**Kick-off: parcel quadcopter, trial series**

A delivery operator wants a small quadcopter for the last leg of its service. It collects one parcel from the ground, carries it a short way and sets it down, with nobody near. We build the aircraft to order, ten a year. The customer's engineers will change the electronics and software between flights.

**Parcel**
- One plain card carton, 258 mm wide and 150 mm high. Its nominal length is 286 mm, and lengths from 280 to 292 mm are delivered. The carton may not be altered.
- Packed mass is 0.5 kg.
- The aircraft picks it up from above. It must hold the parcel at 2 g, and keep holding it if power to the gripping device fails.

**Flight**
- Total thrust at least 1.8 times the loaded weight.
- 0.11 hours of hover with the parcel, at about 350 W.
- The customer's chargers and spares are for 14.8 V packs.
- Mass without parcel: 2.0 kg at most.
- It is stored ready to fly in bays 1,050 mm square. It must fit with the propellers at any angle.
- It must see the ground below with the parcel on board, and have room for a small computer running the customer's own control software.

**Use**
- Dry weather, 5 to 35 °C, with take-off and landing on level, hard ground or on top of the carton.
- Everything electrical must be reachable with hand tools, without breaking a permanent joint.

**Cost**
- 1,500 euros an aircraft for parts and labour, with any tooling spread over the first year's ten. Expect changes after the first flights, so money tied up in one shape is money at risk.

Please come back with a layout, the load cases, a process for each piece, and an honest list of what still needs a trial.

## Design

**1. What the brief asks of the rotors and the grip**

At the mass limit the loaded aircraft weighs (2.0 + 0.5) × 9.81 = 24.5 N. At 1.8 times that, each rotor must give 11.0 N. I size for 11.5 N.

The parcel at 2 g pulls with 0.5 × 9.81 × 2 = 9.8 N. With four rubber pads and an assumed friction of 0.7 on card, each pad needs at least 9.8 / (4 × 0.7) = 3.5 N, without power.

**2. Rotors clear of the carton, inside the bay**

I use 10 inch propellers, with motors on a rectangle of 694 × 649 mm. The swept discs span 948 × 903 mm, which fits the bay. In plan they clear the gripped carton's corners by 157 mm, so the carton stays out of the downwash.

The ideal hover power for 22.1 N on four such discs is about 147 W. The 350 W allowed therefore leaves 42 % for the efficiency of propeller, motor and controller together.

Each propeller sits directly on an 880 rpm/V outrunner, which runs in two ball bearings. Limited to 18 A, the motor gives about 18 × 9.55 / 880 = 0.195 N m; the propeller takes 0.19 N m at 11.5 N. Hover needs about 0.09 N m, against 0.14 rated.

**3. One spine that forks, not a cross**

Four arms from the centre would each be 475 mm long and would cut through the pod, where battery, boards and grip belong. Instead one spine runs across the carton and forks at each end into two 336 mm arms. This also puts a fork outboard of the carton on each side. A camera in one and a rangefinder in the other look down about 100 mm clear of the carton's sides.

The price is twist: a yaw command winds the spine. I choose the rotor directions so that the leaning thrust then adds to the propellers' torque.

**4. Carbon for stiffness, prints for shape**

Full thrust puts 11.5 × 0.336 = 3.9 N m on an arm's root and 2 × 11.5 × 0.347 = 8.0 N m on the spine's middle.

- A solid PETG arm of 18 × 21 mm has a bending stiffness of about 28 N m². It would weigh some 134 g over 280 mm.
- A 12 × 12 × 1 mm carbon tube, taken at 100 GPa, has about 90 N m² and weighs 19 g.

So one tube section serves spine and arms, and prints bonded round it carry wires, motors and joints. The spine tube sees 8,000 / 149 = 54 MPa.

The forks are a tray and a cap. The tubes are bonded into the tray; the cap comes off for the wires. Bolts straight through plastic would lose preload by creep and could crush a tube. Each M3 bolt therefore tightens through a brass sleeve onto its insert.

**5. Printing, because shapes will change**

A mould for a pod would add hundreds of euros to each of ten aircraft, and lock the shape. Filament printing needs no tooling. I take PETG rather than PLA, which softens too early for a warm motor seat in the sun. The longest print is 224 mm, so pod and arms are bonded from sections.

**6. Fingers that clamp the carton's ends**

Hooks need an altered carton. Suction needs a pump and fails with its power. I use a T-shaped finger at each end of the pod, with two pads each. The hinges stand 143 mm from the centre, half the nominal carton, so the pads meet its ends flat at 90°. The finger swings 6° further and springs its own bar, which keeps the pressure.

The bar is 8 mm wide and tapers from 7 mm at the stem to 3 mm at the toes. An even 7 mm bar would be stiffer and load the servo more. At 10 N a pad the root sees about 12 MPa, a quarter of PETG's strength.

**7. A toggle, because the servo is too weak to hold**

On the longest carton I expect up to 14 N a pad, so the finger needs 2 × 14 × 73.4 = 2,060 N mm. The servo turns 143° for the finger's 96°. A plain linkage of that ratio would ask 1.4 N m all the time, which is the servo's stall torque and twice its rated 0.7.

So the 15 mm crank and 42 mm link pass about 8° over centre, and the horn rests on a stop. The carton's push then holds the grip shut, without current.

Near the toggle the link carries up to about 200 N. The crank therefore runs on the servo at one side and on a steel axle at the other, which takes about three quarters. A strut in the holder frame closes this force from axle to hinge.

**8. Power and wires**

- A 3,000 mAh four-cell pack holds 44.4 Wh; 350 W for 0.11 h takes 38.5 Wh.
- The power board feeds four 35 A speed controllers, and makes 5 V for the electronics and 6 V for the servos.
- Nothing fuses the rotor line, since one stopped rotor drops the aircraft. The battery plug is the isolator.
- Four motors at their 18 A limit draw 72 A, for short peaks only. That is 20 % more than a 60 A plug is rated for, and a plug that overheats can burn a hand or drop the aircraft. Plug and socket are therefore a 90 A pair, and spare packs need the same plug.
- Phase wires lie in open channels on spine and arms, with a three-pole plug in each arm. Leads of camera and rangefinder run in a groove under the spine.
- Glue on the plugs in the arms and on the balance socket would have to be broken at each change. They sit on hook-and-loop pads instead, like the speed controllers.

**Making**

- Pod, lids, spine halves, forks, arms, holder frames, fingers, cradle: printed PETG. Spine and arms print lying, so layers run along the bending.
- Links, crank webs, motor plates: laser-cut 6061 aluminium; the pivot eyes are reamed.
- Pins and axles: turned 303 stainless steel, all 3.95 mm with one size of clip.
- Fork sleeves, crank bushes: turned brass.
- Grip pads, battery mats: cut from rubber sheet.
- Power board and flight controller: made to our layout.
- Bought: motors, propellers, speed controllers, servos, tubes, battery, computer, sensors, receivers, plugs and screws.

**Assembly and service**

1. Bond the pod ends to the centre and set the inserts. Slide in the spine tube, then bond on spine halves and fork trays.
2. Build each arm with its motor and bond it into its tray on a flat table. Drop in the sleeves; fit camera and rangefinder.
3. Build each holder on its frame, with PTFE grease on the pivots. Tighten the servo's screws last, when the axle has lined it up. Screw the holders in.
4. Fit computer, power board and the two speed controllers on the pod's walls, and put in every plug inside the pod, with the feeds of the other two.
5. Fit cradle, battery and straps to the deck, then screw on deck and nose lid. Fit the other two speed controllers, the receivers and the balance socket on self-adhesive hook-and-loop pads, and the flight controller on its dampers.
6. Lay the phase wires, press their plugs onto hook-and-loop pads in the arms and bolt on the fork caps. Fit the propellers last.

For service, unplug the battery and the deck's leads, and peel off its two speed controllers. Six screws then free the deck; the feeds lie in open notches. Five bolts free a fork cap. The plugs in the arms peel off their pads. Hold the balance socket when you pull its plug, or its pad peels off.

**Check against the brief**

- Payload 0.5 kg, thrust 1.8 times weight: met on calculation; 46 N / 22.1 N = 2.1.
- Hover 0.11 h at 350 W: to be tested; it uses 87 % of the pack, where 80 % is usual for lithium polymer. A pack of at least 3,250 mAh must be chosen, and its mass and cradle checked.
- 14.8 V pack: met in voltage. The customer must still be asked whether chargers and spares suit the 90 A plug, and the spares the 122 × 43 mm cradle.
- Mass 2.0 kg: met by estimate at 1.75 kg; to be weighed.
- Bay 1,050 mm: met, 948 × 903 mm.
- Cartons 280 to 292 mm, 2 g, no power: to be tested at both ends. The shortest gets about 6 N a pad, less what play in the pivots takes, where 3.5 N are needed. The longest takes the servo close to its rated torque and the bar to about 17 MPa, so it should stay clamped for one flight only.
- View down and room for the computer: met; camera and rangefinder look down 100 mm beside the carton, and a 65 × 30 mm computer is fitted.
- Dry weather, 5 to 35 °C: to be tested at the motor seats. The screws there clamp warm PETG without sleeves and can lose preload, so sleeves must be added. The electronics are open to rain.
- Landing: not yet shown on hard ground. With the fingers open the aircraft stands on its fork trays, but the motor screws are only 0.85 mm higher, so the landing shock has to be calculated. To be tested on the carton, where the aircraft must come down square and centred for the fingers to grip; the error they allow is still to be worked out. There are no legs, and the blades turn only about 40 mm above the ground.
- Electrical access: missed for camera, rangefinder and thermistor, which can be reached but are glued or taped in place; met for the rest. Hook-and-loop of about 3 mm is too thick for them: the camera stands only 1.1 mm clear of the ground and the rangefinder 2.6 mm, and the thermistor lies in a 1 mm gap under the pack. Before release, all three need fixings that open with hand tools. Still to be worked out are a holder for the two pockets, which are open toward the spine, and one that leaves the thermistor's lead free. The model doesn't have them yet. A broken arm cannot be changed alone either: its fork tray is bonded to the spine and to the second arm too.
- Cost: not costed; parts and labour must be priced before release. Printing, one tube section, one pin diameter and stock drive parts serve it.

One more trade-off: yaw response depends on the spine's twist, which isn't calculated yet and may call for a stiffer tube.

design.py (build123d, millimetres) builds the pieces and their assembly, and ends with product, the parts list, where each made piece names the folder of its shop programs. Its other words: bodies: what moves as one, the first standing still; joins: how the copies of a body hold; joints: a tree, each at 0 in the pose drawn; stops: copies that meet at the end of a range; loops: pins that close a linkage; cables: drawn only; order: each copy with the way it comes from, and how far; show: about six seconds of the product at work; yearly: how many are made in a year; spec: the ratings, loads, sizes and flows of such a product; drives: what moves each axis; tools: tool points with their payload; balances: it walks, flies, swims or balances. Part 1 of 2:

FILE: design.py
"""Parcel quadcopter: a forked spine with four rotors, a pod across it, and a toggle finger at each end of the pod."""

import functools
import math

from build123d import *


# ---- Parcel. X runs along the spine, Y along the pod; heights named _Z count from the pod's belly.
BELLY = 150
PARCEL_W, PARCEL_L, PARCEL_TURN = 258, 286, -38  # the service's one carton; the holder takes lengths of 280 to 292
CARD = 3
TAPE_W, TAPE_T, TAPE_X = 70, 0.1, 16
PATCH_W, PATCH_H = 22, 76

# ---- Printing allowances and standard holes
PLAY, LAYER = 0.2, 0.2  # a side in bonded sockets; the printer's layer
M3_CLEAR, M3_INSERT, INSERT_L, INSERT_HOLE, BOSS = 3.4, 4, 4, 6, 8
SINK_D = 6.9  # takes an ISO 10642 M3 head
SMALL_INSERT, SERVO_PILOT = 3.5, 2.5  # M2.5 insert; thread-forming screw of 2.9
WASHER_D, WASHER_T = 7, 0.5  # ISO 7089 M3

# ---- Carbon tubes, bonded into spine, forks and arms
TUBE, TUBE_WALL, TUBE_Z = 12, 1, 8
SPINE_TUBE_L = 530
ARM_TUBE_FROM, ARM_TUBE_L = 12, 280

# ---- Pod
POD_W, POD_H, POD_STRAIGHT, NOSE = 102, 38, 92, 60
WALL, FLOOR, DECK_T = 1.6, 1.6, 2
RIM_Z = POD_H - DECK_T
POD_SEAM = 80  # the pod is bonded from three prints that fit the bed
DECK_SEAM = -58
DOVE_X, DOVE_NECK, DOVE_HEAD, DOVE_L, DOVE_H, BLOCK_W, BLOCK_L = 44.5, 4, 6.5, 5, 20, 11, 9
LID_SEAT_Z = 34.6
DECK_SCREW_Y, LID_SCREW_X, END_SCREW = -50, 45, (35, 126)
LIP_W, LIP_H, LIP_INSET = 1.2, 2, WALL + 0.25
RIB_H, RIBS = 3, ((-40, 96), (-12, 96), (55, 54))  # place and length
ROOT_END, ROOT_W, ROOT_FLARE = 112, 25, 52
TUNNEL_WALL, TUNNEL_FOOT, TUNNEL_HAUNCH = 2, 16, 4
SLOT_W, SLOT_FROM, SLOT_TOP = 18.4, 139, 34  # the finger's way through the pod's end

# ---- Spine and forks
SPINE_W, SPINE_H, EDGE = 22, 25, 2.5
SPINE_WAY_W, SPINE_WAY_Z = 10, 17.6
SPINE_CLIPS, SPINE_CLIP_L = (30, 62), 10
CLIP_SLIT, CLIP_T = 1.5, 0.6  # the 2 mm silicone wires press in from above, with their plugs on
FORK_X, FORK_STEM, FORK_BRANCH, FORK_W, FORK_SLOPE = 260, 38, 56, SPINE_W, 4.6
FORK_THROAT_R, FORK_BACK_R = 16, 60
SPINE_BOLT, ARM_BOLTS = 18, (20, 36)  # from the fork's centre
FORK_WAY_W, FORK_WAY_Z, FORK_END_WALL, FORK_BOSS = 17.2, 20, 3, 7
BOLT_L, FORK_INSERT_L = 30, 6
SLEEVE_D, SLEEVE_BORE, SLEEVE_NIP = 4, 3.1, 0.1  # takes a bolt's preload from washer to insert, past cap and tube

# ---- Arms, measured from the fork's centre
ARM_REACH, ARM_SWEEP, ARM_DROP = 336, 75, 2
ARM_ROOT_W, ARM_TIP_W, ARM_H = 18, 24, 21
ARM_SEAM = 170  # two prints that fit the bed
ARM_WAY_W, ARM_WAY_Z = 5.2, 15.4  # from the arm's underside
INNER_CLIPS, OUTER_CLIPS, ARM_CLIP_L = (76, 116, 154), (218, 258), 26
PAD_D, PAD_T, MOTOR_ROOM = 36, 4.6, 31
PLATE_D, PLATE_T = 27, 1.5  # spreads the motor screws' load under the pad
RAMP_W, RAMP_L = 8, 42
PLUG_AT, PLUG_L, PLUG_W, PLUG_H = 188, 16, 11.5, 5.2  # MR30 three-pole pair
SPINE_SEAT_END = SPINE_TUBE_L / 2 - FORK_X + 0.5
FORK_PART_Z = TUBE_Z - ARM_DROP + TUBE / 2
FORK_FLOOR_Z = FORK_PART_Z - TUBE
FORK_BOTTOM_Z = FORK_FLOOR_Z - FORK_INSERT_L  # the aircraft lands on the trays
SLEEVE_L = SPINE_H - FORK_FLOOR_Z - SLEEVE_NIP

# ---- Motor, 2216 outrunner with the standard 16 x 19 foot
MOTOR_D, MOTOR_H, FOOT_T = 28, 28, 4
FOOT_HOLES = ((8, 45), (9.5, 135), (8, 225), (9.5, 315))  # radius, angle
CLIP_RELIEF, LEAD_OUT = 8, 17
SLOTS, STATOR_D, STATOR_H, STATOR_AT, STEM_D, TOOTH_W = 12, 22, 16, 6.5, 9.6, 1.6
POLES, MAGNET_T, MAGNET_W, BELL_WALL, BELL_AT, BELL_TOP = 14, 1.7, 4.2, 1, 4.6, 25
SHAFT_D, BEARING_D, BEARING_W = 3.175, 7.94, 3.57
BEARINGS_AT = (0, STATOR_AT + STATOR_H - BEARING_W)
STUD_D, STUD_L = 5, 15

# ---- Propeller, 10 x 4.5 inch
PROP_R, PROP_PITCH, HUB_D, HUB_H, STEEPEST = 127, 114.3, 14, 7, 27
BLADE = ((4, 9, 4), (14, 11, 3.6), (28, 20, 3), (45, 26, 2.6), (62, 27, 2.3), (85, 23, 1.9), (105, 17, 1.5), (119, 11, 1.1), (PROP_R, 4, 0.8))  # radius, chord, thickness
ROTORS = ((1, -1, 100), (1, 1, 10), (-1, 1, 56), (-1, -1, -12))  # side in X, side in Y, angle of the blades
# Rotors 1 and 3 turn clockwise, as on every H frame: a yaw command twists the spine, and the leaning thrust then adds to the propellers' torque.
HANDS = ("CW", "CCW", "CW", "CCW")

# ---- Finger, as it lies at the +Y end
FINGER_TOP, STEM_W, STEM_ROOT_Z = 32, 12, 21  # the stem is cranked: shut, it clears the carton's edge by 10
BAR_Y, BAR_W, BAR_T, BAR_STRAIGHT, BAR_R, BAR_BEND, BAR_TIP = 202, 8, 7, 52, 25, 45, 10
BAR_TOE_T = 3  # the bar's thickness at the toes, which sets its spring rate and so the servo's load
TOE_D, GRIP_D, GRIP_T, GRIP_SINK = 13, 10, 4, 1.6
HINGE_Y, HINGE_Z, KNUCKLE_R = 143, 10, 5
LEVER, LEVER_OPEN, LEVER_R, CLEVIS = 18, 148, 4.5, 3.6
GRIP_Z = HINGE_Z  # the pads meet the carton flat at 90 degrees; the rest of the swing springs the toes and presses them on
BEND = math.radians(BAR_BEND)
TOE = (BAR_STRAIGHT + BAR_R * math.sin(BEND) + BAR_TIP * math.cos(BEND), BAR_Y + BAR_R * (1 - math.cos(BEND)) + BAR_TIP * math.sin(BEND))

# ---- Holder drive: servo, horn and a link that passes over centre
SERVO_L, SERVO_W, SERVO_H, SERVO_EARS, EAR_T = 40.6, 20.2, 26, 54, 2.5  # standard low-profile servo
SERVO_WINDOW, GUSSET_W, GUSSET_H = 41.6, 1.4, 1.8  # the window takes cases to 41 x 20.8, and the gussets of their ears
SERVO_HOLES, SPLINE_D, SPLINE_L = (48, 10), 5.9, 4
SERVO_Y, SERVO_Z, SHAFT_Y = 88, 15.6, 98
SERVO_TOP_X, EAR_X, SPLINE_END_X, HORN_X = -10.8, -17.5, -5.3, -2
CRANK, HORN_W, HORN_T, HORN_HUB, HORN_SEAT = 15, 8, 3.5, 11, 1.8
LINK_L, LINK_T, LINK_R = 42, 3, 4.2
PIN_HOLE, BUSH_HOLE, RUN = 4, 5, 0.05  # reamed holes, and what the pins are under them; the pivots run in PTFE grease
PIN_HEAD_D, PIN_HEAD_T, GROOVE_D, GROOVE_W, PIN_TAIL, END_PLAY = 6.5, 1.2, 3.2, 0.65, 1.4, 0.4  # groove for a DIN 6799 clip
BUSH_L, BUSH_BORE, WEB_T, WEB_R = 3.8, 3.1, LINK_T, 4.5  # horn, bush and web are screwed into one crank, which runs on the servo and on an axle of its own
SEAT_Z, BASE_T, FRAME_FROM, FRAME_SCREWS = 3, 2, 59, (66, 122)
LUG_IN, LUG_OUT, LUG_R, RAIL_Z = 6.3, 10.3, 5.5, 14
STRUT_IN, STRUT_OUT, STRUT_Z, AXLE_BOSS = 9.3, 20, 21, 14  # the wall that takes the link's force from the axle to the hinge
HINGE_GRIP, LEVER_GRIP, AXLE_GRIP, PIN_CHAMFER = 2 * LUG_OUT + END_PLAY, STEM_W + END_PLAY, STRUT_OUT - LUG_IN + END_PLAY, 0.3
WEB_X = HORN_X + BUSH_L
AXLE_TAIL = STRUT_OUT - AXLE_GRIP - GROOVE_W - WEB_X
SERVO, HINGE = (SHAFT_Y, SERVO_Z), (HINGE_Y, HINGE_Z)
LEVER_PIN = (HINGE_Y + LEVER * math.cos(math.radians(LEVER_OPEN)), HINGE_Z + LEVER * math.sin(math.radians(LEVER_OPEN)))


def crank_angle(lever_pin):
    """The horn's angle above the level when the lever's pin is at that place."""
    span = math.dist(lever_pin, SERVO)
    return math.degrees(math.atan2(lever_pin[1] - SERVO_Z, lever_pin[0] - SHAFT_Y) + math.acos((CRANK**2 + span**2 - LINK_L**2) / (2 * CRANK * span)))


CRANK_OPEN = crank_angle(LEVER_PIN)  # shut, the horn lies level
CRANK_PIN = (SHAFT_Y + CRANK * math.cos(math.radians(CRANK_OPEN)), SERVO_Z + CRANK * math.sin(math.radians(CRANK_OPEN)))
LINK_OPEN = math.degrees(math.atan2(LEVER_PIN[1] - CRANK_PIN[1], LEVER_PIN[0] - CRANK_PIN[0]))
SHUT_SPAN = math.dist((SHAFT_Y + CRANK, SERVO_Z), HINGE)
SWING = LEVER_OPEN - math.degrees(math.atan2(SERVO_Z - HINGE_Z, SHAFT_Y + CRANK - HINGE_Y) - math.acos((LEVER**2 + SHUT_SPAN**2 - LINK_L**2) / (2 * LEVER * SHUT_SPAN)))

# ---- Battery
PACK_L, PACK_W, PACK_H, PACK_R, PACK_Y = 118, 40, 26, 3, 20
CRADLE_H, CRADLE_LIP, CRADLE_WALL, CRADLE_FLOOR, CRADLE_LEAD, MAT_T = 25, 6, 2.5, 1, 1, 1
POCKET_W, POCKET_L = PACK_W + 3, PACK_L + 4  # pouch packs vary and swell; the straps hold the pack on its mats
CRADLE_W, CRADLE_L = POCKET_W + 2 * CRADLE_WALL, POCKET_L + 2 * CRADLE_WALL
MAT_SIZE, MAT_R, MAT_LANE = (14, PACK_L - 6), 4, 6  # two strips, with the thermistor's lane between them
PACK_Z = POD_H + CRADLE_FLOOR + MAT_T
STRAP_W, STRAP_T, STRAP_YS = 12, 1, (PACK_Y - 48, PACK_Y + 48)
STRAP_SLOT = (2.6, STRAP_W + 0.6)
SOCKET_AT, SOCKET_L, SOCKET_W, SOCKET_H, POLE_PITCH, PLUG_OUT = (31, 12), 21, 10.5, 20, 10.9, 12  # XT90
BALANCE_AT, BALANCE_SOCKET, BALANCE_PLUG, BALANCE_OUT = (85, -10), (15, 5.8, 7), (12.4, 4, 7.6), 2.6  # JST XH, 5 poles
BALANCE_WAY, BALANCE_WAY_Z = (8, 5), 28.5  # passes the lead's plug
THERMISTOR_Y, THERMISTOR = 40, (4, 25, 0.9)  # a film type on foam tape, under the pack

# ---- Electronics
BOARD_T, BOARD_CORNER, BOARD_HOLE, POLE_HOLE = 1.6, 3, 3.2, 4.5
ESC_L, ESC_W, ESC_T, ESC_Y, ESC_DECK_X, ESC_WALL_Z = 38, 12, 6, 35, 44, 32
FEED_WAY, FEED_NOTCH = (57, 70), 16  # where the speed controllers' feeds pass wall and deck
POWER_AT, POWER_Z, POWER_SIZE, POWER_HOLES = (0, 5), 20.4, (80, 62), (40, 32)
FEED_W, FEED_H, FEED_PITCH, FEED_HOLE, FEED_BODY, FEED_NOSE, FEED_PLUG_L = 10.2, 5.2, 5, 1.9, 8, 6, 13.5  # XT30, lying
PLUG_GRIP = 0.02  # interference of the feed and balance plugs
FEED_XS, FEED_Y = (33, 18.5), POWER_SIZE[1] / 2 - FEED_BODY  # sockets of the controller on the deck, and on the wall
POWER_PORTS = {"flight": (0, 27), "computer": (-32.5, -27), "rangefinder": (-21, -27), "servo far": (-8, -31), "servo near": (3, -31), "cells": (32, -27)}
FLIGHT_AT, FLIGHT_SIZE, FLIGHT_HOLES, DAMPER_D, DAMPER_H = (4, 112), (56, 38), (30.5, 30.5), 6, 7
FLIGHT_PORTS = {"power": (-23.5, -2.5), "satellite": (0, 15), "radio": (-23.5, 11), "thermistor": (24, -6),
                "rotor 1": (4, -15), "rotor 2": (23.5, -15), "rotor 3": (-23.5, -15), "rotor 4": (-4, -15)}
LOOM_HOLE, LOOM_SLOT = (-19.5, 87), (14, 7)  # passes the eight-pole plug
COMPUTER_AT, COMPUTER_Z, COMPUTER_SIZE, COMPUTER_HOLES, COMPUTER_T = (0, -42), 8, (65, 30), (58, 23), 1.4
POST_DS = (7.4, 7)  # under power board and computer
# Camera and rangefinder look down from pockets in the two fork trays, past the carton's sides
CAMERA, LENS_D, LENS_H, RANGEFINDER, EYE_POCKET = (8.5, 8.5, 3.5), 7, 2, (13, 10, 4), (14, 11)
EYE_GROOVE_W, EYE_GROOVE_Z, EYE_SLOT_AT, EYE_SLOT = 10, 0.6, (40, -19), (12, 4.6)  # their flat leads lie under the spine and come up through the belly
EYE_X = FORK_X - FORK_STEM + EYE_POCKET[0] / 2
SATELLITE_AT, SATELLITE = (0, 141.5), (18, 18, 6)
RADIO_AT, RADIO = (-32, 110), (11, 20, 6)
TIE_X, TIE_W, TIE_T = 107, 2.5, 1

BASE = (Align.CENTER, Align.CENTER, Align.MIN)
TOP = (Align.CENTER, Align.CENTER, Align.MAX)


# ---------------------------------------------------------------- shared sketches and tools
def block(x0, x1, y0, y1, z0, z1):
    """A box between its bounds, for add()."""
    return Solid.make_box(x1 - x0, y1 - y0, z1 - z0, Plane((x0, y0, z0)))


def grid(centre, pitch):
    return [(centre[0] + i * pitch[0] / 2, centre[1] + j * pitch[1] / 2) for j in (-1, 1) for i in (-1, 1)]


def at_height(points, z):
    return [(x, y, z) for x, y in points]


def pod_plan(z, y0, y1, inset=0.0):
    """The pod's outline at height z, between y0 and y1."""
    half, nose = POD_W / 2 - inset, NOSE - inset
    with BuildSketch(Plane.XY.offset(z)) as plan:
        with BuildLine():
            EllipticalCenterArc((0, POD_STRAIGHT), half, nose, start_angle=0, arc_size=180)
            Line((-half, POD_STRAIGHT), (-half, -POD_STRAIGHT))
            EllipticalCenterArc((0, -POD_STRAIGHT), half, nose, start_angle=180, arc_size=180)
            Line((half, -POD_STRAIGHT), (half, POD_STRAIGHT))
        make_face()
        with Locations((0, (y0 + y1) / 2)):
            Rectangle(2 * POD_W, y1 - y0, mode=Mode.INTERSECT)
    return plan.sketch


def beam_section(x, width, height, top_width=None, grow=0.0):
    """Across a beam that runs along X: bevelled at the bed, rounded on top."""
    low, high = width / 2 + grow, (top_width or width) / 2 + grow
    with BuildSketch(Plane.YZ.offset(x)) as section:
        Polygon((-low, -grow), (low, -grow), (high, height + grow), (-high, height + grow), align=None)
        fillet(section.vertices().group_by(Axis.Y)[-1], EDGE + grow)
        chamfer(section.vertices().group_by(Axis.Y)[0], EDGE)
    return section.sketch


def tube_socket(x0, x1, mouths):
    """The bonded seat of a carbon tube along X. Each mouth (place, way in) has a lead-in on floor and sides; the bridged roof stays plain."""
    half = TUBE / 2 + PLAY
    low, high = TUBE_Z - half, TUBE_Z + half
    with BuildPart() as socket:
        add(block(x0, x1, -half, half, low, high))
        for x, way in mouths:
            for depth, ease in ((0, 0.5), (1.2, -0.1)):
                with BuildSketch(Plane.YZ.offset(x + way * depth)):
                    side = [(half + ease, low - ease), (half + ease, high - 3), (half - 0.4, high - 1)]
                    Polygon(*side, *[(-y, z) for y, z in reversed(side)], align=None)
            loft(ruled=True)
    return socket.part


def wire_clip(length, width):
    """Two lips over a wire channel along X, with their tops at z = 0."""
    with BuildPart() as clip:
        with BuildSketch(Plane.YZ):
            Polygon((CLIP_SLIT / 2, 0), (CLIP_SLIT / 2, -CLIP_T), (width / 2, (CLIP_SLIT - width) / 2 - CLIP_T), (width / 2, 0), align=None)
            mirror(about=Plane.YZ)
        extrude(amount=length / 2, both=True)
    return clip.part


def dovetails(y, grow=0.0):
    """The two keys that reach from a pod end at y into the pod's centre."""
    way = -math.copysign(1, y)
    neck, head, end = DOVE_NECK / 2 + grow, DOVE_HEAD / 2 + grow, y + way * (DOVE_L + grow)
    with BuildSketch() as keys:
        for x in (-DOVE_X, DOVE_X):
            corners = [(x - neck, y), (x + neck, y), (x + head, end), (x - head, end)]
            Polygon(*corners[:: int(way)], align=None)
    return keys.sketch


def frame_seat(y):
    """The pad on the pod's floor that a holder frame is screwed to."""
    x0, x1 = (EAR_X, LUG_OUT) if y > 0 else (-LUG_OUT, -EAR_X)
    return block(x0, x1, y - 5, y + 5, 0, SEAT_Z)


CORNER_SCREW_Y = POD_SEAM - BLOCK_L / 2
DECK_SCREWS = [(s * x, y) for x, y in ((LID_SCREW_X, DECK_SCREW_Y), (LID_SCREW_X, CORNER_SCREW_Y), END_SCREW) for s in (-1, 1)]
NOSE_SCREWS = [(s * x, -y) for x, y in ((LID_SCREW_X, CORNER_SCREW_Y), END_SCREW) for s in (-1, 1)]
POWER_POSTS, FLIGHT_POSTS = grid(POWER_AT, POWER_HOLES), grid(FLIGHT_AT, FLIGHT_HOLES)
COMPUTER_POSTS = grid(COMPUTER_AT, COMPUTER_HOLES)
FEED_SOCKETS = [(sx * FEED_XS[sy > 0], FEED_Y) for sx, sy, _ in ROTORS]


# ---------------------------------------------------------------- pod
def make_pod_centre():
    inner = POD_W / 2 - WALL
    with BuildPart() as pod:
        extrude(pod_plan(0, -POD_SEAM, POD_SEAM), RIM_Z)
        chamfer(pod.edges().filter_by(Axis.Y).group_by(Axis.Z)[0], 0.5)
        # flared spine roots
        for side in (-1, 1):
            loft([beam_section(side * inner, ROOT_W, SPINE_H, ROOT_FLARE), beam_section(side * ROOT_END, ROOT_W, SPINE_H)], ruled=True)
        extrude(pod_plan(FLOOR, -POD_SEAM, POD_SEAM, WALL), RIM_Z, mode=Mode.SUBTRACT)
        for side in (-1, 1):
            x0, x1 = sorted((side * (POD_W / 2 + 2), side * ROOT_END))
            add(block(x0, x1, -SPINE_WAY_W / 2, SPINE_WAY_W / 2, SPINE_WAY_Z, SPINE_H), mode=Mode.SUBTRACT)
        # tunnel over the spine's tube, corner blocks and lid bosses
        with BuildSketch(Plane.YZ):
            flank = TUBE / 2 + TUNNEL_WALL
            side = [(TUNNEL_FOOT, 0), (TUNNEL_FOOT, FLOOR), (flank, FLOOR + TUNNEL_HAUNCH), (flank, TUBE_Z + flank)]
            Polygon(*side, *[(-y, z) for y, z in reversed(side)], align=None)
        extrude(amount=inner, both=True)
        with Locations(*grid((0, 0), (2 * DOVE_X, 2 * CORNER_SCREW_Y))):
            Box(BLOCK_W, BLOCK_L, LID_SEAT_Z, align=BASE)
        with Locations(*DECK_SCREWS[:2]):
            Cylinder(BOSS / 2 + 1, LID_SEAT_Z, align=BASE)
        for side in (-1, 1):
            extrude(dovetails(side * POD_SEAM, PLAY), DOVE_H + 0.4, dir=(0, 0, 1), mode=Mode.SUBTRACT)
            add(frame_seat(side * FRAME_SCREWS[0]))
        # posts of the boards
        for posts, diameter, height in zip((POWER_POSTS, COMPUTER_POSTS), POST_DS, (POWER_Z, COMPUTER_Z)):
            with Locations(*posts):
                Cylinder(diameter / 2, height, align=BASE)
        with Locations(*at_height(DECK_SCREWS[:4] + NOSE_SCREWS[:2], LID_SEAT_Z), *at_height(POWER_POSTS, POWER_Z)):
            Cylinder(M3_INSERT / 2, INSERT_HOLE, align=TOP, mode=Mode.SUBTRACT)
        with Locations(*at_height(COMPUTER_POSTS, COMPUTER_Z)):
            Cylinder(SMALL_INSERT / 2, INSERT_HOLE, align=TOP, mode=Mode.SUBTRACT)
        # grooves and slots for the leads of camera and rangefinder
        for side in (-1, 1):
            x, y = side * EYE_SLOT_AT[0], EYE_SLOT_AT[1]
            add(block(*sorted((x, side * ROOT_END)), -EYE_GROOVE_W / 2, EYE_GROOVE_W / 2, 0, EYE_GROOVE_Z), mode=Mode.SUBTRACT)
            add(block(x - EYE_SLOT[0] / 2, x + EYE_SLOT[0] / 2, y, EYE_GROOVE_W / 2, 0, EYE_GROOVE_Z + LAYER), mode=Mode.SUBTRACT)
            with Locations((x, y)):
                Box(*EYE_SLOT, FLOOR, align=BASE, mode=Mode.SUBTRACT)
        with Locations(*[Location((0, side * FRAME_SCREWS[0], 0), (180, 0, 0)) for side in (-1, 1)]):
            CounterSinkHole(M3_CLEAR / 2, SINK_D / 2, SEAT_Z, 90)
        # notches for the feeds of the speed controllers on the walls
        for side in (-1, 1):
            x0, x1 = sorted((side * inner, side * POD_W / 2))
            add(block(x0, x1, FEED_WAY[0], FEED_WAY[1] - 2, ESC_WALL_Z - ESC_W / 2, RIM_Z), mode=Mode.SUBTRACT)
        # window for the balance lead
        with Locations((POD_W / 2 - WALL / 2, BALANCE_AT[1], BALANCE_WAY_Z)):
            Box(WALL, *BALANCE_WAY, mode=Mode.SUBTRACT)
        add(tube_socket(-ROOT_END, ROOT_END, ((-ROOT_END, 1), (ROOT_END, -1))), mode=Mode.SUBTRACT)
    return pod.part


def make_pod_end():
    tip = POD_STRAIGHT + NOSE
    screws = [(side * END_SCREW[0], END_SCREW[1]) for side in (-1, 1)]
    with BuildPart() as pod:
        extrude(pod_plan(0, POD_SEAM, tip + 1), RIM_Z)
        chamfer([e for e in pod.edges().group_by(Axis.Z)[0] if e.center().Y > POD_SEAM + 1], 0.5)
        extrude(pod_plan(FLOOR, POD_SEAM, tip + 1, WALL), RIM_Z, mode=Mode.SUBTRACT)
        # keys, bosses and the holder's seat
        with Locations(*[(side * DOVE_X, POD_SEAM + 1.5) for side in (-1, 1)]):
            Box(BLOCK_W, 3, DOVE_H + 10, align=BASE)
        extrude(dovetails(POD_SEAM), DOVE_H, dir=(0, 0, 1))
        with Locations(*screws):
            Cylinder(BOSS / 2 + 1.6, LID_SEAT_Z, align=BASE)
        with Locations(*at_height(screws, LID_SEAT_Z)):
            Cylinder(M3_INSERT / 2, INSERT_HOLE, align=TOP, mode=Mode.SUBTRACT)
        add(frame_seat(FRAME_SCREWS[1]))
        with Locations(Location((0, FRAME_SCREWS[1], 0), (180, 0, 0))):
            CounterSinkHole(M3_CLEAR / 2, SINK_D / 2, SEAT_Z, 90)
        # the finger's slot, in a thicker floor
        extrude(pod_plan(FLOOR, FRAME_SCREWS[1] + 5, tip, WALL / 2), SEAT_Z - FLOOR - LAYER)
        with BuildSketch():
            with Locations((0, SLOT_FROM)):
                RectangleRounded(SLOT_W, NOSE, 3, align=(Align.CENTER, Align.MIN))
        extrude(amount=RIM_Z, mode=Mode.SUBTRACT)
    return pod.part


def lid(y0, y1, screws, end):
    """A flat lid with a locating lip, screw pads and the tongue that closes the finger's slot at its round end."""
    lip, far = LIP_INSET, end * (POD_STRAIGHT + NOSE + 1)
    with BuildPart() as cover:
        extrude(pod_plan(RIM_Z - LIP_H, y0, y1, lip), LIP_H)
        extrude(pod_plan(RIM_Z - LIP_H, y0, y1, lip + LIP_W), LIP_H, mode=Mode.SUBTRACT)
        with Locations(*at_height(screws, RIM_Z)):
            Cylinder(BOSS - 0.5, LIP_H, align=TOP, mode=Mode.SUBTRACT)
        with Locations(*at_height(screws, RIM_Z)):
            Cylinder(BOSS / 2 - 0.3, RIM_Z - LID_SEAT_Z, align=TOP)
        with BuildSketch(Plane.XY.offset(SLOT_TOP)):
            add(pod_plan(0, *sorted((end * SLOT_FROM, far))))
            add(pod_plan(0, *sorted((end * SLOT_FROM, far)), lip + 0.3), mode=Mode.SUBTRACT)
            Rectangle(SLOT_W - 0.5, 2 * abs(far), mode=Mode.INTERSECT)
        extrude(amount=RIM_Z - SLOT_TOP)
        extrude(pod_plan(RIM_Z, y0, y1), DECK_T)
        chamfer([e for e in cover.edges().group_by(Axis.Z)[-1] if abs(e.center().Y - DECK_SEAM) > 1], 0.6)
        with Locations(*at_height(screws, POD_H)):
            CounterSinkHole(M3_CLEAR / 2, SINK_D / 2, POD_H - LID_SEAT_Z, 90)
    return cover.part


def make_nose_lid():
    return lid(-POD_STRAIGHT - NOSE - 1, DECK_SEAM - 0.2, NOSE_SCREWS, -1)


def make_deck():
    with BuildPart() as deck:
        add(lid(DECK_SEAM, POD_STRAIGHT + NOSE + 1, DECK_SCREWS, 1))
        # ribs under the battery and bosses under the flight controller
        for y, length in RIBS:
            with Locations((0, y, RIM_Z)):
                Box(length, WALL, RIB_H, align=TOP)
        with Locations(*at_height(FLIGHT_POSTS, POD_H)):
            Cylinder(BOSS / 2, INSERT_HOLE, align=TOP)
            Cylinder(M3_INSERT / 2, INSERT_HOLE, align=TOP, mode=Mode.SUBTRACT)
        # ways for the straps, the battery's plug and the leads; the feeds lie in open notches, so that the deck lifts off them
        feed_y, feed_l = sum(FEED_WAY) / 2, FEED_WAY[1] - FEED_WAY[0]
        with BuildSketch(Plane.XY.offset(POD_H)):
            with Locations(*[(side * (PACK_W + STRAP_SLOT[0]) / 2, y) for side in (-1, 1) for y in STRAP_YS]):
                RectangleRounded(*STRAP_SLOT, 0.4)
            with Locations(SOCKET_AT):
                RectangleRounded(SOCKET_W + 1.4, SOCKET_L + 1.4, 1)
            with Locations(*[(side * POD_W / 2, feed_y) for side in (-1, 1)]):
                RectangleRounded(2 * FEED_NOTCH, feed_l, 2)
            with Locations(LOOM_HOLE):
                RectangleRounded(*LOOM_SLOT, 2)
        extrude(amount=-DECK_T, mode=Mode.SUBTRACT)
        with Locations(*[(side * ESC_DECK_X, feed_y, RIM_Z) for side in (-1, 1)]):
            Box(ESC_W, feed_l + 2, LIP_H, align=TOP, mode=Mode.SUBTRACT)
    return deck.part


def make_battery_cradle():
    wall_l = STRAP_YS[1] - STRAP_YS[0] - STRAP_SLOT[1]
    with BuildPart() as cradle:
        # a low tray, whose side walls rise between the straps
        Box(CRADLE_W, CRADLE_L, CRADLE_LIP, align=BASE)
        Box(CRADLE_W, wall_l, CRADLE_H, align=BASE)
        chamfer(cradle.edges().filter_by(Axis.X).group_by(Axis.Z)[-1], 3)
        with Locations((0, 0, CRADLE_FLOOR)):
            Box(POCKET_W, POCKET_L, CRADLE_H, align=BASE, mode=Mode.SUBTRACT)
        # lead-ins on walls and lips
        with BuildSketch(Plane.XZ):
            with Locations((0, CRADLE_H - CRADLE_LEAD)):
                Trapezoid(POCKET_W + 2 * CRADLE_LEAD, 2 * CRADLE_LEAD, 45, rotation=180)
        extrude(amount=CRADLE_L / 2, both=True, mode=Mode.SUBTRACT)
        with BuildSketch(Plane.YZ):
            with Locations((0, CRADLE_LIP - CRADLE_LEAD)):
                Trapezoid(POCKET_L + 2 * CRADLE_LEAD, 2 * CRADLE_LEAD, 45, rotation=180)
        extrude(amount=POCKET_W / 2, both=True, mode=Mode.SUBTRACT)
        # gaps in the tray's rim, where the straps lie on the pack itself
        with Locations(*[(side * (PACK_W + CRADLE_W) / 4, y - PACK_Y) for side in (-1, 1) for y in STRAP_YS]):
            Box((CRADLE_W - PACK_W) / 2, STRAP_SLOT[1], CRADLE_H, align=BASE, mode=Mode.SUBTRACT)
        # notch for the thermistor's lead
        add(block(-MAT_LANE / 2, MAT_LANE / 2, POCKET_L / 2, CRADLE_L / 2, CRADLE_FLOOR, CRADLE_LIP), mode=Mode.SUBTRACT)
    return cradle.part


def make_battery_mat():
    with BuildPart() as mat:
        with BuildSketch():
            RectangleRounded(*MAT_SIZE, MAT_R)
        extrude(amount=MAT_T)
    return mat.part


# ---------------------------------------------------------------- spine, forks and arms
def make_spine_half():
    length = FORK_X - FORK_STEM - ROOT_END
    with BuildPart() as spine:
        extrude(beam_section(0, SPINE_W, SPINE_H), length, dir=(1, 0, 0))
        add(block(0, length, -SPINE_WAY_W / 2, SPINE_WAY_W / 2, SPINE_WAY_Z, SPINE_H), mode=Mode.SUBTRACT)
        with Locations(*[(x, 0, SPINE_H) for x in SPINE_CLIPS]):
            add(wire_clip(SPINE_CLIP_L, SPINE_WAY_W))
        add(tube_socket(0, length, ((0, 1), (length, -1))), mode=Mode.SUBTRACT)
        add(block(0, length, -EYE_GROOVE_W / 2, EYE_GROOVE_W / 2, 0, EYE_GROOVE_Z), mode=Mode.SUBTRACT)
    return spine.part


def along_arm(distance, side, across=0.0):
    """A point of the fork's plan on the arm at that side; across counts toward the spine."""
    angle = math.radians(ARM_SWEEP)
    return (distance * math.cos(angle) - across * math.sin(angle), side * (distance * math.sin(angle) + across * math.cos(angle)))


FORK_BOLTS = [(-SPINE_BOLT, 0)] + [along_arm(s, side) for side in (-1, 1) for s in ARM_BOLTS]


def fork_plan(z, inset=0.0, short=0.0):
    """The fork's outline, with blended throats and back."""
    half, angle = FORK_W / 2 - inset, math.radians(ARM_SWEEP)
    throat = (-half * math.tan(angle / 2), half)
    upper = [along_arm(FORK_BRANCH - short, 1, -half), along_arm(FORK_BRANCH - short, 1, half), throat, (short - FORK_STEM, half)]
    with BuildSketch(Plane.XY.offset(z)) as plan:
        Polygon((half / math.sin(angle), 0), *upper, *[(x, -y) for x, y in reversed(upper)], align=None)
        fillet([v for v in plan.vertices() if abs(v.X - throat[0]) < 0.01], FORK_THROAT_R + inset)
        fillet([v for v in plan.vertices() if abs(v.Y) < 0.01], FORK_BACK_R + inset)
    return plan.sketch


def arm_strips(z, start, end, width):
    """A strip along each of the fork's two arms."""
    with BuildSketch(Plane.XY.offset(z)) as strips:
        for side in (-1, 1):
            with Locations(along_arm((start + end) / 2, side)):
                Rectangle(end - start, width, rotation=side * ARM_SWEEP)
    return strips.sketch


def make_fork_tray():
    seat = TUBE + 2 * PLAY
    with BuildPart() as tray:
        extrude(fork_plan(FORK_BOTTOM_Z), FORK_PART_Z - FORK_BOTTOM_Z)
        chamfer(tray.edges().group_by(Axis.Z)[0], EDGE)
        # bonded seats of the three tubes, holes for inserts and sleeves, and the sensor's pocket
        add(block(-FORK_STEM, SPINE_SEAT_END, -seat / 2, seat / 2, TUBE_Z - TUBE / 2, FORK_PART_Z), mode=Mode.SUBTRACT)
        extrude(arm_strips(FORK_FLOOR_Z, ARM_TUBE_FROM - 0.5, FORK_BRANCH + 1, seat), TUBE, mode=Mode.SUBTRACT)
        with Locations(*FORK_BOLTS):
            Hole(M3_INSERT / 2)
        with Locations((*FORK_BOLTS[0], FORK_FLOOR_Z)):
            Cylinder(SLEEVE_D / 2 + PLAY, TUBE, align=BASE, mode=Mode.SUBTRACT)
        with Locations((EYE_X - FORK_X, 0, EYE_GROOVE_Z)):
            Box(*EYE_POCKET, TUBE, align=TOP, mode=Mode.SUBTRACT)
    return tray.part


def make_fork_cap():
    seat, way_h = TUBE + 2 * PLAY, FORK_WAY_Z - FORK_PART_Z
    with BuildPart() as cap:
        extrude(fork_plan(FORK_PART_Z), SPINE_H - FORK_PART_Z)
        chamfer([e for e in cap.edges().group_by(Axis.Z)[-1] if e.center().X > 1 - FORK_STEM], EDGE)
        for side in (-1, 1):
            with BuildSketch(Plane.XZ.rotated((0, 0, side * ARM_SWEEP))):
                Polygon((FORK_BRANCH, SPINE_H - FORK_SLOPE), (FORK_BRANCH, SPINE_H), (FORK_BRANCH - FORK_SLOPE, SPINE_H), align=None)
            extrude(amount=FORK_W / 2, both=True, mode=Mode.SUBTRACT)
        extrude(fork_plan(FORK_PART_Z, (FORK_W - FORK_WAY_W) / 2, FORK_END_WALL), way_h, mode=Mode.SUBTRACT)
        extrude(arm_strips(FORK_PART_Z, FORK_BRANCH - 2 * FORK_END_WALL, FORK_BRANCH + 1, ARM_WAY_W + 1), ARM_H - ARM_DROP - FORK_PART_Z, mode=Mode.SUBTRACT)
        add(block(-FORK_STEM, 3 * FORK_END_WALL - FORK_STEM, -SPINE_WAY_W / 2, SPINE_WAY_W / 2, FORK_PART_Z, SPINE_H), mode=Mode.SUBTRACT)
        with Locations(*at_height(FORK_BOLTS + [(1, 0)], FORK_PART_Z)):
            Cylinder(FORK_BOSS / 2, way_h, align=BASE)
        add(block(-FORK_STEM, SPINE_SEAT_END, -seat / 2, seat / 2, FORK_PART_Z, TUBE_Z + TUBE / 2), mode=Mode.SUBTRACT)
        with Locations(*FORK_BOLTS):
            Hole(SLEEVE_D / 2 + PLAY)
    return cap.part


def make_fork_sleeve():
    with BuildPart() as sleeve:
        Cylinder(SLEEVE_D / 2, SLEEVE_L, align=BASE)
        Hole(SLEEVE_BORE / 2)
    return sleeve.part


def arm_beam(start, end, clips):
    """A stretch of the arm: it widens outward, and has a wire channel with clips on top."""
    def width(s):
        return ARM_ROOT_W + (ARM_TIP_W - ARM_ROOT_W) * (s - FORK_BRANCH) / (ARM_REACH - FORK_BRANCH)

    with BuildPart() as beam:
        loft([beam_section(s, width(s), ARM_H) for s in (start, end)], ruled=True)
        add(block(start, end, -ARM_WAY_W / 2, ARM_WAY_W / 2, ARM_WAY_Z, ARM_H), mode=Mode.SUBTRACT)
        with Locations(*[(s, 0, ARM_H) for s in clips]):
            add(wire_clip(ARM_CLIP_L, ARM_WAY_W))
    return beam.part


def make_inner_arm():
    with BuildPart() as arm:
        add(arm_beam(FORK_BRANCH, ARM_SEAM, INNER_CLIPS))
        add(tube_socket(FORK_BRANCH, ARM_SEAM, ((FORK_BRANCH, 1), (ARM_SEAM, -1))), mode=Mode.SUBTRACT)
    return arm.part


def foot_holes():
    return [(r * math.cos(math.radians(a)), r * math.sin(math.radians(a))) for r, a in FOOT_HOLES]


def make_outer_arm():
    nose, ramp = ARM_REACH - 8, ARM_REACH - RAMP_L
    with BuildPart() as arm:
        with Locations((ARM_REACH, 0)):
            Cylinder(PAD_D / 2, PAD_T, align=BASE)
        chamfer(arm.edges().filter_by(GeomType.CIRCLE), 0.5)
        add(arm_beam(ARM_SEAM, nose, OUTER_CLIPS))
        with Locations((ARM_REACH, 0, PAD_T)):
            Cylinder(MOTOR_ROOM / 2, ARM_H, align=BASE, mode=Mode.SUBTRACT)
        # the beam slopes down to the pad, and the motor's leads climb a ramp to the channel
        with BuildSketch(Plane.XZ):
            Polygon((nose, PAD_T + 4), (nose, ARM_H), (nose - 14, ARM_H), align=None)
        extrude(amount=PAD_D / 2, both=True, mode=Mode.SUBTRACT)
        with BuildSketch(Plane.XZ):
            Polygon((ramp, ARM_WAY_Z), (ARM_REACH - LEAD_OUT - 6, PAD_T), (nose, PAD_T), (nose, ARM_H), (ramp - 10, ARM_H), (ramp - 10, ARM_WAY_Z), align=None)
        extrude(amount=RAMP_W / 2, both=True, mode=Mode.SUBTRACT)
        with Locations((PLUG_AT, 0, ARM_WAY_Z)):
            Box(PLUG_L + 14, PLUG_W + 0.4, ARM_H, align=BASE, mode=Mode.SUBTRACT)
        with Locations((ARM_REACH, 0)):
            Hole(CLIP_RELIEF / 2)
            with Locations(*foot_holes()):
                Hole(M3_CLEAR / 2)
        add(tube_socket(ARM_SEAM, ARM_TUBE_FROM + ARM_TUBE_L + 0.5, ((ARM_SEAM, 1),)), mode=Mode.SUBTRACT)
    return arm.part


def make_motor_plate():
    with BuildPart() as plate:
        with BuildSketch():
            Circle(PLATE_D / 2)
            Circle(CLIP_RELIEF / 2, mode=Mode.SUBTRACT)
            with Locations(*foot_holes()):
                Circle(M3_CLEAR / 2, mode=Mode.SUBTRACT)
        extrude(amount=PLATE_T)
    return plate.part


def carbon_tube(start, end, holes):
    """Stock square tube, cross-drilled for the fork's sleeves."""
    with BuildPart() as tube:
        with BuildSketch(Plane.YZ.offset(start)):
            RectangleRounded(TUBE, TUBE, 0.8)
            Rectangle(TUBE - 2 * TUBE_WALL, TUBE - 2 * TUBE_WALL, mode=Mode.SUBTRACT)
        extrude(amount=end - start)
        with Locations(*[(x, 0) for x in holes]):
            Hole((SLEEVE_D + PLAY) / 2)
    return tube.part


def make_spine_tube():
    return carbon_tube(-SPINE_TUBE_L / 2, SPINE_TUBE_L / 2, (SPINE_BOLT - FORK_X, FORK_X - SPINE_BOLT))


def make_arm_tube():
    return carbon_tube(ARM_TUBE_FROM, ARM_TUBE_FROM + ARM_TUBE_L, ARM_BOLTS)


# ---------------------------------------------------------------- parcel holder
def make_holder_frame():
    """Carries the servo, the crank's axle, the finger's hinge and both end stops."""
    base_z, ear_end, open_z = SEAT_Z + BASE_T, SERVO_Y + SERVO_HOLES[0] / 2 + 5, LEVER_PIN[1] - LEVER_R
    base_end, top = HINGE_Y - 2 * KNUCKLE_R + 3, SERVO_Z + SERVO_W / 2
    with BuildPart() as frame:
        add(block(EAR_X, LUG_OUT, FRAME_FROM, base_end, SEAT_Z, base_z))
        # servo wall, tapering to the hinge, with notches for the ears' gussets
        with BuildSketch(Plane.YZ.offset(EAR_X)):
            Polygon((FRAME_FROM, SEAT_Z), (base_end, SEAT_Z), (base_end, RAIL_Z), (ear_end, top), (FRAME_FROM, top), align=None)
            with Locations((SERVO_Y, base_z)):
                Rectangle(SERVO_WINDOW, 2 * SERVO_W, align=(Align.CENTER, Align.MIN), mode=Mode.SUBTRACT)
            with Locations(*grid((SERVO_Y, SERVO_Z), SERVO_HOLES)):
                Circle(SERVO_PILOT / 2, mode=Mode.SUBTRACT)
        extrude(amount=-LUG_OUT - EAR_X)
        with BuildSketch(Plane.XZ.offset(-SERVO_Y)):
            floor, low, high = EAR_X + GUSSET_H + PLAY, SERVO_Z - GUSSET_W / 2 - 2 * PLAY, SERVO_Z + GUSSET_W / 2 + PLAY
            Polygon((EAR_X, low), (floor, low), (floor, high), (EAR_X, high + GUSSET_H), align=None)
        extrude(amount=SERVO_EARS / 2 + PLAY, both=True, mode=Mode.SUBTRACT)
        # rails that end in the hinge lugs
        for x, start in ((-LUG_OUT, ear_end), (LUG_IN, FRAME_FROM)):
            with BuildSketch(Plane.YZ.offset(x)):
                Polygon((start, SEAT_Z), (HINGE_Y + 3, SEAT_Z), (HINGE_Y + 3, RAIL_Z), (start, RAIL_Z), align=None)
                with Locations(HINGE):
                    Circle(LUG_R)
                    Circle(PIN_HOLE / 2, mode=Mode.SUBTRACT)
            extrude(amount=LUG_OUT - LUG_IN)
        # strut with the axle's boss
        with BuildSketch(Plane.XY.offset(SEAT_Z)):
            back, front, end = SHAFT_Y - AXLE_BOSS / 2, SHAFT_Y + AXLE_BOSS / 2, HINGE_Y - LUG_R
            Polygon((LUG_IN, back), (STRUT_OUT, back), (STRUT_OUT, front), (LUG_OUT + 4, end), (STRUT_IN, end), (STRUT_IN, front + 12), (LUG_IN, front + 12), align=None)
        extrude(amount=STRUT_Z - SEAT_Z)
        with BuildSketch(Plane.YZ.offset(LUG_IN)):
            with Locations(SERVO):
                Circle(PIN_HOLE / 2)
        extrude(amount=STRUT_OUT - LUG_IN, mode=Mode.SUBTRACT)
        # stops: under both cheeks of the finger's lever when open, under the horn when shut
        for side in (-1, 1):
            add(block(*sorted((side * (CLEVIS / 2 + 0.6), side * LUG_IN)), LEVER_PIN[0] - 3, LEVER_PIN[0], SEAT_Z, open_z))
        add(block(HORN_X - HORN_T - 1, HORN_X, SHAFT_Y + CRANK - 5, SHAFT_Y + CRANK + 1, SEAT_Z, SERVO_Z - HORN_W / 2))
        with Locations(*[(0, y, SEAT_Z) for y in FRAME_SCREWS]):
            Cylinder(BOSS / 2, INSERT_HOLE + 1.4, align=BASE)
            Cylinder(M3_INSERT / 2, INSERT_HOLE, align=BASE, mode=Mode.SUBTRACT)
    return frame.part


def make_finger():
    bar_z, bar_root, bar_end = FINGER_TOP - BAR_T, STEM_W / 2, TOE[0] + TOE_D / 2
    taper = (BAR_T - BAR_TOE_T) / (TOE[0] - bar_root)
    with BuildPart() as finger:
        # the bar: a leaf spring whose ends turn outward and carry the toes
        with BuildSketch(Plane.XY.offset(bar_z)):
            with BuildLine():
                middle = Line((0, BAR_Y), (BAR_STRAIGHT, BAR_Y))
                bow = JernArc(middle @ 1, middle % 1, BAR_R, BAR_BEND)
                Line(bow @ 1, TOE)
                offset(amount=BAR_W / 2)
            make_face()
            mirror(about=Plane.YZ)
        extrude(amount=BAR_T)
        # its underside tapers from the stem to the toes, so that the whole leaf bends at an even stress
        with BuildSketch(Plane.XZ.offset(-BAR_Y)):
            Polygon((bar_root, bar_z), (bar_end, bar_z), (bar_end, bar_z + taper * (bar_end - bar_root)), align=None)
            mirror(about=Plane.YZ)
        extrude(amount=BAR_R, both=True, mode=Mode.SUBTRACT)
        chamfer(finger.edges().filter_by(Axis.Y, reverse=True).filter_by(Axis.Z, reverse=True), 1)
        with Locations(*[(side * TOE[0], TOE[1], GRIP_Z + GRIP_T - GRIP_SINK) for side in (-1, 1)]):
            Cylinder(TOE_D / 2, FINGER_TOP - GRIP_Z - GRIP_T + GRIP_SINK, align=BASE)
            Cylinder((GRIP_D + PLAY) / 2, GRIP_SINK, align=BASE, mode=Mode.SUBTRACT)
        # the stem, with knuckle and lever inside the pod
        with BuildSketch(Plane.YZ):
            throat = [(HINGE_Y + KNUCKLE_R, HINGE_Z), (HINGE_Y + KNUCKLE_R + 1, STEM_ROOT_Z - 3), (HINGE_Y + KNUCKLE_R + 4, STEM_ROOT_Z)]
            Polygon(LEVER_PIN, HINGE, *throat, (BAR_Y, bar_z), (BAR_Y, FINGER_TOP), (LEVER_PIN[0] + 5, FINGER_TOP), (LEVER_PIN[0] - 3.5, LEVER_PIN[1] + 2.5), align=None)
            with Locations(HINGE):
                Circle(KNUCKLE_R)
            with Locations(LEVER_PIN):
                Circle(LEVER_R)
            with Locations(HINGE, LEVER_PIN):
                Circle(PIN_HOLE / 2, mode=Mode.SUBTRACT)
        extrude(amount=STEM_W / 2, both=True)
        add(block(-CLEVIS / 2, CLEVIS / 2, LEVER_PIN[0] - 2 * LEVER_R, LEVER_PIN[0] + LINK_R + 2, 0, FINGER_TOP), mode=Mode.SUBTRACT)
    return finger.part


def make_grip_pad():
    with BuildPart() as pad:
        Cylinder(GRIP_D / 2, GRIP_T, align=BASE)
    return pad.part


def make_link():
    with BuildPart() as link:
        with BuildSketch():
            with Locations((LINK_L / 2, 0)):
                SlotCenterToCenter(LINK_L, 2 * LINK_R)
            Circle(BUSH_HOLE / 2, mode=Mode.SUBTRACT)
            with Locations((LINK_L, 0)):
                Circle(PIN_HOLE / 2, mode=Mode.SUBTRACT)
        extrude(amount=LINK_T)
    return link.part


def make_crank_web():
    with BuildPart() as web:
        with BuildSketch():
            with Locations((CRANK / 2, 0)):
                SlotCenterToCenter(CRANK, 2 * WEB_R)
            Circle(PIN_HOLE / 2, mode=Mode.SUBTRACT)
        extrude(amount=WEB_T)
        with Locations((CRANK, 0, WEB_T)):
            CounterSinkHole(BUSH_BORE / 2, SINK_D / 2, WEB_T, 90)
    return web.part


def clevis_pin(grip, tail=PIN_TAIL):
    """A headed pin: the head lies under z = 0, the clip's groove begins at grip."""
    with BuildPart() as pin:
        Cylinder(PIN_HEAD_D / 2, PIN_HEAD_T, align=TOP)
        Cylinder((PIN_HOLE - RUN) / 2, grip + GROOVE_W + tail, align=BASE)
        chamfer(pin.edges().filter_by(GeomType.CIRCLE).group_by(Axis.Z)[-1], PIN_CHAMFER)
        with BuildSketch(Plane.XY.offset(grip)):
            Circle(PIN_HOLE / 2)
            Circle(GROOVE_D / 2, mode=Mode.SUBTRACT)
        extrude(amount=GROOVE_W, mode=Mode.SUBTRACT)
    return pin.part


def make_hinge_pin():
    return clevis_pin(HINGE_GRIP)


def make_lever_pin():
    return clevis_pin(LEVER_GRIP)


def make_crank_axle():
    return clevis_pin(AXLE_GRIP, AXLE_TAIL)


def make_crank_bush():
    with BuildPart() as bush:
        Cylinder((BUSH_HOLE - RUN) / 2, BUSH_L, align=BASE)
        chamfer(bush.edges().filter_by(GeomType.CIRCLE).group_by(Axis.Z)[-1], PIN_CHAMFER)
        Hole(BUSH_BORE / 2)
    return bush.part

# The servo's parts stand about its shaft, with z along the product's X.
def make_servo_case():
    centre = SERVO_Y - SHAFT_Y
    with BuildPart() as case:
        with BuildSketch(Plane.XY.offset(SERVO_TOP_X)):
            with Locations((centre, 0)):
                RectangleRounded(SERVO_L, SERVO_W, 1.5)
        extrude(amount=-SERVO_H)
        with BuildSketch(Plane.XY.offset(EAR_X)):
            with Locations((centre, 0)):
                RectangleRounded(SERVO_EARS, SERVO_W - 2, 1.5)
            with Locations(*grid((centre, 0), SERVO_HOLES)):
                Circle(3.6 / 2, mode=Mode.SUBTRACT)
        extrude(amount=-EAR_T)
        with BuildSketch(Plane.XZ):
            with Locations((centre, EAR_X)):
                Trapezoid(SERVO_EARS, GUSSET_H, 15, align=(Align.CENTER, Align.MIN))
        extrude(amount=GUSSET_W / 2, both=True)
        with Locations((0, 0, SERVO_TOP_X)):
            Cylinder(13 / 2, SPLINE_END_X - SPLINE_L - SERVO_TOP_X, align=BASE)
        with Locations((0, 0, SPLINE_END_X)):
            Cylinder(SPLINE_D / 2 + 0.03, SPLINE_L + 6.1, align=TOP, mode=Mode.SUBTRACT)
    return case.part


def spline_section(z):
    """The standard 25-tooth servo spline."""
    with BuildSketch(Plane.XY.offset(z)) as teeth:
        radii = (SPLINE_D / 2, SPLINE_D / 2 - 0.3)
        Polygon(*[(radii[k % 2] * math.cos(k * math.pi / 25), radii[k % 2] * math.sin(k * math.pi / 25)) for k in range(50)], align=None)
    return teeth.sketch


def make_servo_output():
    with BuildPart() as output:
        extrude(spline_section(SPLINE_END_X - SPLINE_L), SPLINE_L)
        with Locations((0, 0, SPLINE_END_X - SPLINE_L)):
            Cylinder(SPLINE_D / 2, 6, align=TOP)
        with Locations((0, 0, SPLINE_END_X)):
            Cylinder(3 / 2, 6.5, align=TOP, mode=Mode.SUBTRACT)
    return output.part


def make_servo_horn():
    with BuildPart() as horn:
        with BuildSketch(Plane.XY.offset(HORN_X)):
            with Locations((CRANK / 2, 0)):
                SlotCenterToCenter(CRANK, HORN_W)
        extrude(amount=-HORN_T)
        with Locations((0, 0, HORN_X)):
            Cylinder(HORN_HUB / 2, HORN_X - SPLINE_END_X + SPLINE_L - 0.5, align=TOP)
            CounterBoreHole(3.2 / 2, 6.2 / 2, HORN_SEAT)
        extrude(spline_section(SPLINE_END_X - SPLINE_L), SPLINE_L, mode=Mode.SUBTRACT)
        with Locations((CRANK, 0)):
            Hole(3 / 2)
    return horn.part


# ---------------------------------------------------------------- rotor drive; the motor's leads leave toward -X
def ring(outer, inner, height, z=0.0):
    with BuildPart() as part:
        with BuildSketch(Plane.XY.offset(z)):
            Circle(outer / 2)
            Circle(inner / 2, mode=Mode.SUBTRACT)
        extrude(amount=height)
    return part.part


def make_motor_base():
    with BuildPart() as base:
        Cylinder(MOTOR_D / 2, FOOT_T, align=BASE)
        chamfer(base.edges().filter_by(GeomType.CIRCLE).group_by(Axis.Z)[0], 1)
        add(block(-LEAD_OUT, -10, -3.6, 3.6, 0, FOOT_T))
        Cylinder(STEM_D / 2, STATOR_AT + STATOR_H, align=BASE)
        Hole(6.6 / 2)
        with Locations(*[(0, 0, z) for z in BEARINGS_AT]):
            Cylinder(BEARING_D / 2, BEARING_W, align=BASE, mode=Mode.SUBTRACT)
        with Locations(*foot_holes()):
            Hole(3 / 2)
        with PolarLocations(9.5, 3, -90, 270):
            Hole(5 / 2)
    return base.part


def make_motor_stator():
    with BuildPart() as stator:
        with BuildSketch(Plane.XY.offset(STATOR_AT)):
            Circle(STATOR_D / 2)
            Circle(STATOR_D / 2 - 0.8, mode=Mode.SUBTRACT)
            with PolarLocations(STATOR_D / 2, SLOTS, 180 / SLOTS):
                Rectangle(3, 1.4, mode=Mode.SUBTRACT)
            with PolarLocations(8, SLOTS):
                Rectangle(5, TOOTH_W)
            Circle(STEM_D / 2 + 1.2)
            Circle(STEM_D / 2, mode=Mode.SUBTRACT)
        extrude(amount=STATOR_H)
    return stator.part


def make_motor_winding():
    """Twelve coils, joined by their cross-over wires."""
    with BuildPart() as coil:
        with BuildSketch(Plane.YZ.offset(6.8)):
            with Locations((0, STATOR_AT + STATOR_H / 2)):
                Rectangle(TOOTH_W + 1.8, STATOR_H + 3)
                Rectangle(TOOTH_W, STATOR_H, mode=Mode.SUBTRACT)
        extrude(amount=3.1)
    with BuildPart() as winding:
        with PolarLocations(0, SLOTS):
            add(coil.part)
        add(ring(14.6, 12.4, 0.8, STATOR_AT - 1.2))
    return winding.part


def make_motor_bell():
    """The bell with its vents, the propeller's seat and the M5 stud."""
    r = MOTOR_D / 2
    with BuildPart() as bell:
        with BuildSketch(Plane.XZ):
            Polygon((SHAFT_D / 2, STATOR_AT + STATOR_H), (2.2, STATOR_AT + STATOR_H), (2.2, BELL_TOP - 1.8), (4.5, BELL_TOP - 1.8), (4.5, BELL_TOP), (r - BELL_WALL, BELL_TOP), (r - BELL_WALL, BELL_AT), (r, BELL_AT),
                    (r, BELL_TOP + 0.6), (r - 2, MOTOR_H - 1), (HUB_D / 2, MOTOR_H - 1), (HUB_D / 2, MOTOR_H), (STUD_D / 2, MOTOR_H), (STUD_D / 2, MOTOR_H + STUD_L - 0.5),
                    (STUD_D / 2 - 0.5, MOTOR_H + STUD_L), (0, MOTOR_H + STUD_L), (0, MOTOR_H - 1), (SHAFT_D / 2, MOTOR_H - 1), align=None)
        revolve(axis=Axis.Z)
        with BuildSketch(Plane.XY.offset(BELL_TOP)):
            with PolarLocations(9.6, 6):
                SlotOverall(6.6, 3.6, rotation=90)
        extrude(amount=MOTOR_H - BELL_TOP, mode=Mode.SUBTRACT)
    return bell.part


def make_motor_magnet():
    outer = MOTOR_D / 2 - BELL_WALL
    with BuildPart() as magnet:
        with BuildSketch(Plane.XY.offset(STATOR_AT)):
            Circle(outer)
            Circle(outer - MAGNET_T, mode=Mode.SUBTRACT)
            Rectangle(MOTOR_D, MAGNET_W, align=(Align.MIN, Align.CENTER), mode=Mode.INTERSECT)
        extrude(amount=STATOR_H)
    return magnet.part


def make_motor_shaft():
    with BuildPart() as shaft:
        with Locations((0, 0, MOTOR_H - 1)):
            Cylinder(SHAFT_D / 2, MOTOR_H + 0.6, align=TOP)
        add(ring(SHAFT_D + 1, 2.3, 0.6, -0.6), mode=Mode.SUBTRACT)
    return shaft.part


def make_bearing_outer():
    return ring(BEARING_D, 4.9, BEARING_W)


def make_bearing_inner():
    return ring(4.8, SHAFT_D, BEARING_W)


@functools.cache
def make_propeller_ccw():
    """Two twisted, cambered blades."""
    with BuildPart() as blade:
        for radius, chord, thickness in BLADE:
            pitch = min(math.atan(PROP_PITCH / (2 * math.pi * radius)), math.radians(STEEPEST))
            nose, tail = (chord / 2, -thickness / 4), (-chord / 2, -thickness / 4)
            with BuildSketch(Plane((radius, 0, HUB_H / 2), x_dir=(0, math.cos(pitch), math.sin(pitch)), z_dir=(1, 0, 0))):
                with BuildLine():
                    Spline(nose, (chord / 5, 0.6 * thickness), tail)
                    Spline(tail, (chord / 5, -0.4 * thickness), nose)
                make_face()
        loft()
    with BuildPart() as prop:
        Cylinder(HUB_D / 2, HUB_H, align=BASE)
        with PolarLocations(0, 2):
            add(blade.part)
        Hole(STUD_D / 2 + 0.05)
    return prop.part


def make_propeller_cw():
    with BuildPart() as prop:
        add(make_propeller_ccw())
        mirror(about=Plane.XZ, mode=Mode.REPLACE)
    return prop.part


# ---------------------------------------------------------------- boards and bought units
def board(size, holes, hole_d=BOARD_HOLE, thickness=BOARD_T, corner=BOARD_CORNER):
    with BuildPart() as pcb:
        with BuildSketch():
            RectangleRounded(*size, corner)
            with GridLocations(*holes, 2, 2):
                Circle(hole_d / 2, mode=Mode.SUBTRACT)
        extrude(amount=thickness)
    return pcb.part


def make_power_board():
    with BuildPart() as pcb:
        add(board(POWER_SIZE, POWER_HOLES))
        with Locations((SOCKET_AT[0] - POWER_AT[0], SOCKET_AT[1] - POWER_AT[1])), GridLocations(0, POLE_PITCH, 1, 2):
            Hole(POLE_HOLE / 2)
        with Locations(*FEED_SOCKETS), GridLocations(FEED_PITCH, 0, 2, 1):
            Hole(FEED_HOLE / 2)
    return pcb.part


def make_flight_controller():
    return board(FLIGHT_SIZE, FLIGHT_HOLES)


def make_computer():
    """Raspberry Pi Zero outline, with processor, radio, card and sockets."""
    with BuildPart() as computer:
        add(board(COMPUTER_SIZE, COMPUTER_HOLES, 2.75, COMPUTER_T))
        for x, y, length, width, height in ((-5, -1, 15, 15, 1.2), (12, -1, 12, 12, 1.6), (-26, 1, 12, 12, 1.4), (-20, -11.5, 11, 7, 3.2), (9, -12.5, 7.5, 5, 2.6), (21, -12.5, 7.5, 5, 2.6), (30.5, 0, 4, 16, 1.2), (-18, 11.5, 13, 5, 2.5)):
            with Locations((x, y, COMPUTER_T)):
                Box(length, width, height, align=BASE)
    return computer.part


def make_camera():
    """The head of a Pi Zero ribbon camera; it hangs under z = 0."""
    with BuildPart() as camera:
        Box(*CAMERA, align=TOP)
        Cylinder(LENS_D / 2, CAMERA[2] + LENS_H, align=TOP)
    return camera.part


def make_rangefinder():
    """Board and sensor; it hangs under z = 0."""
    with BuildPart() as finder:
        Box(*RANGEFINDER[:2], RANGEFINDER[2] - BOARD_T, align=TOP)
        Box(5, 2.5, RANGEFINDER[2], align=TOP)
    return finder.part


def unit(length, width, height, edge):
    """A sleeved or cased unit that stands on z = 0."""
    with BuildPart() as body:
        Box(length, width, height, align=BASE)
        fillet(body.edges(), edge)
    return body.part


def make_speed_controller():
    return unit(ESC_W, ESC_L, ESC_T, 1.2)


def make_radio_receiver():
    return unit(*RADIO, 1)


def make_satellite_receiver():
    with BuildPart() as receiver:
        add(unit(SATELLITE[0], SATELLITE[1], SATELLITE[2] - 2, 0.6))
        Box(SATELLITE[0] - 3, SATELLITE[1] - 3, SATELLITE[2], align=BASE)
    return receiver.part


def make_phase_plug():
    return unit(PLUG_L, PLUG_W, PLUG_H, 1)


def make_balance_socket():
    with BuildPart() as socket:
        add(unit(*BALANCE_SOCKET, 0.4))
        with Locations((0, 0, BALANCE_SOCKET[2] + BALANCE_OUT)):
            Box(BALANCE_PLUG[0], BALANCE_PLUG[1] - PLUG_GRIP, BALANCE_PLUG[2], align=TOP, mode=Mode.SUBTRACT)
    return socket.part
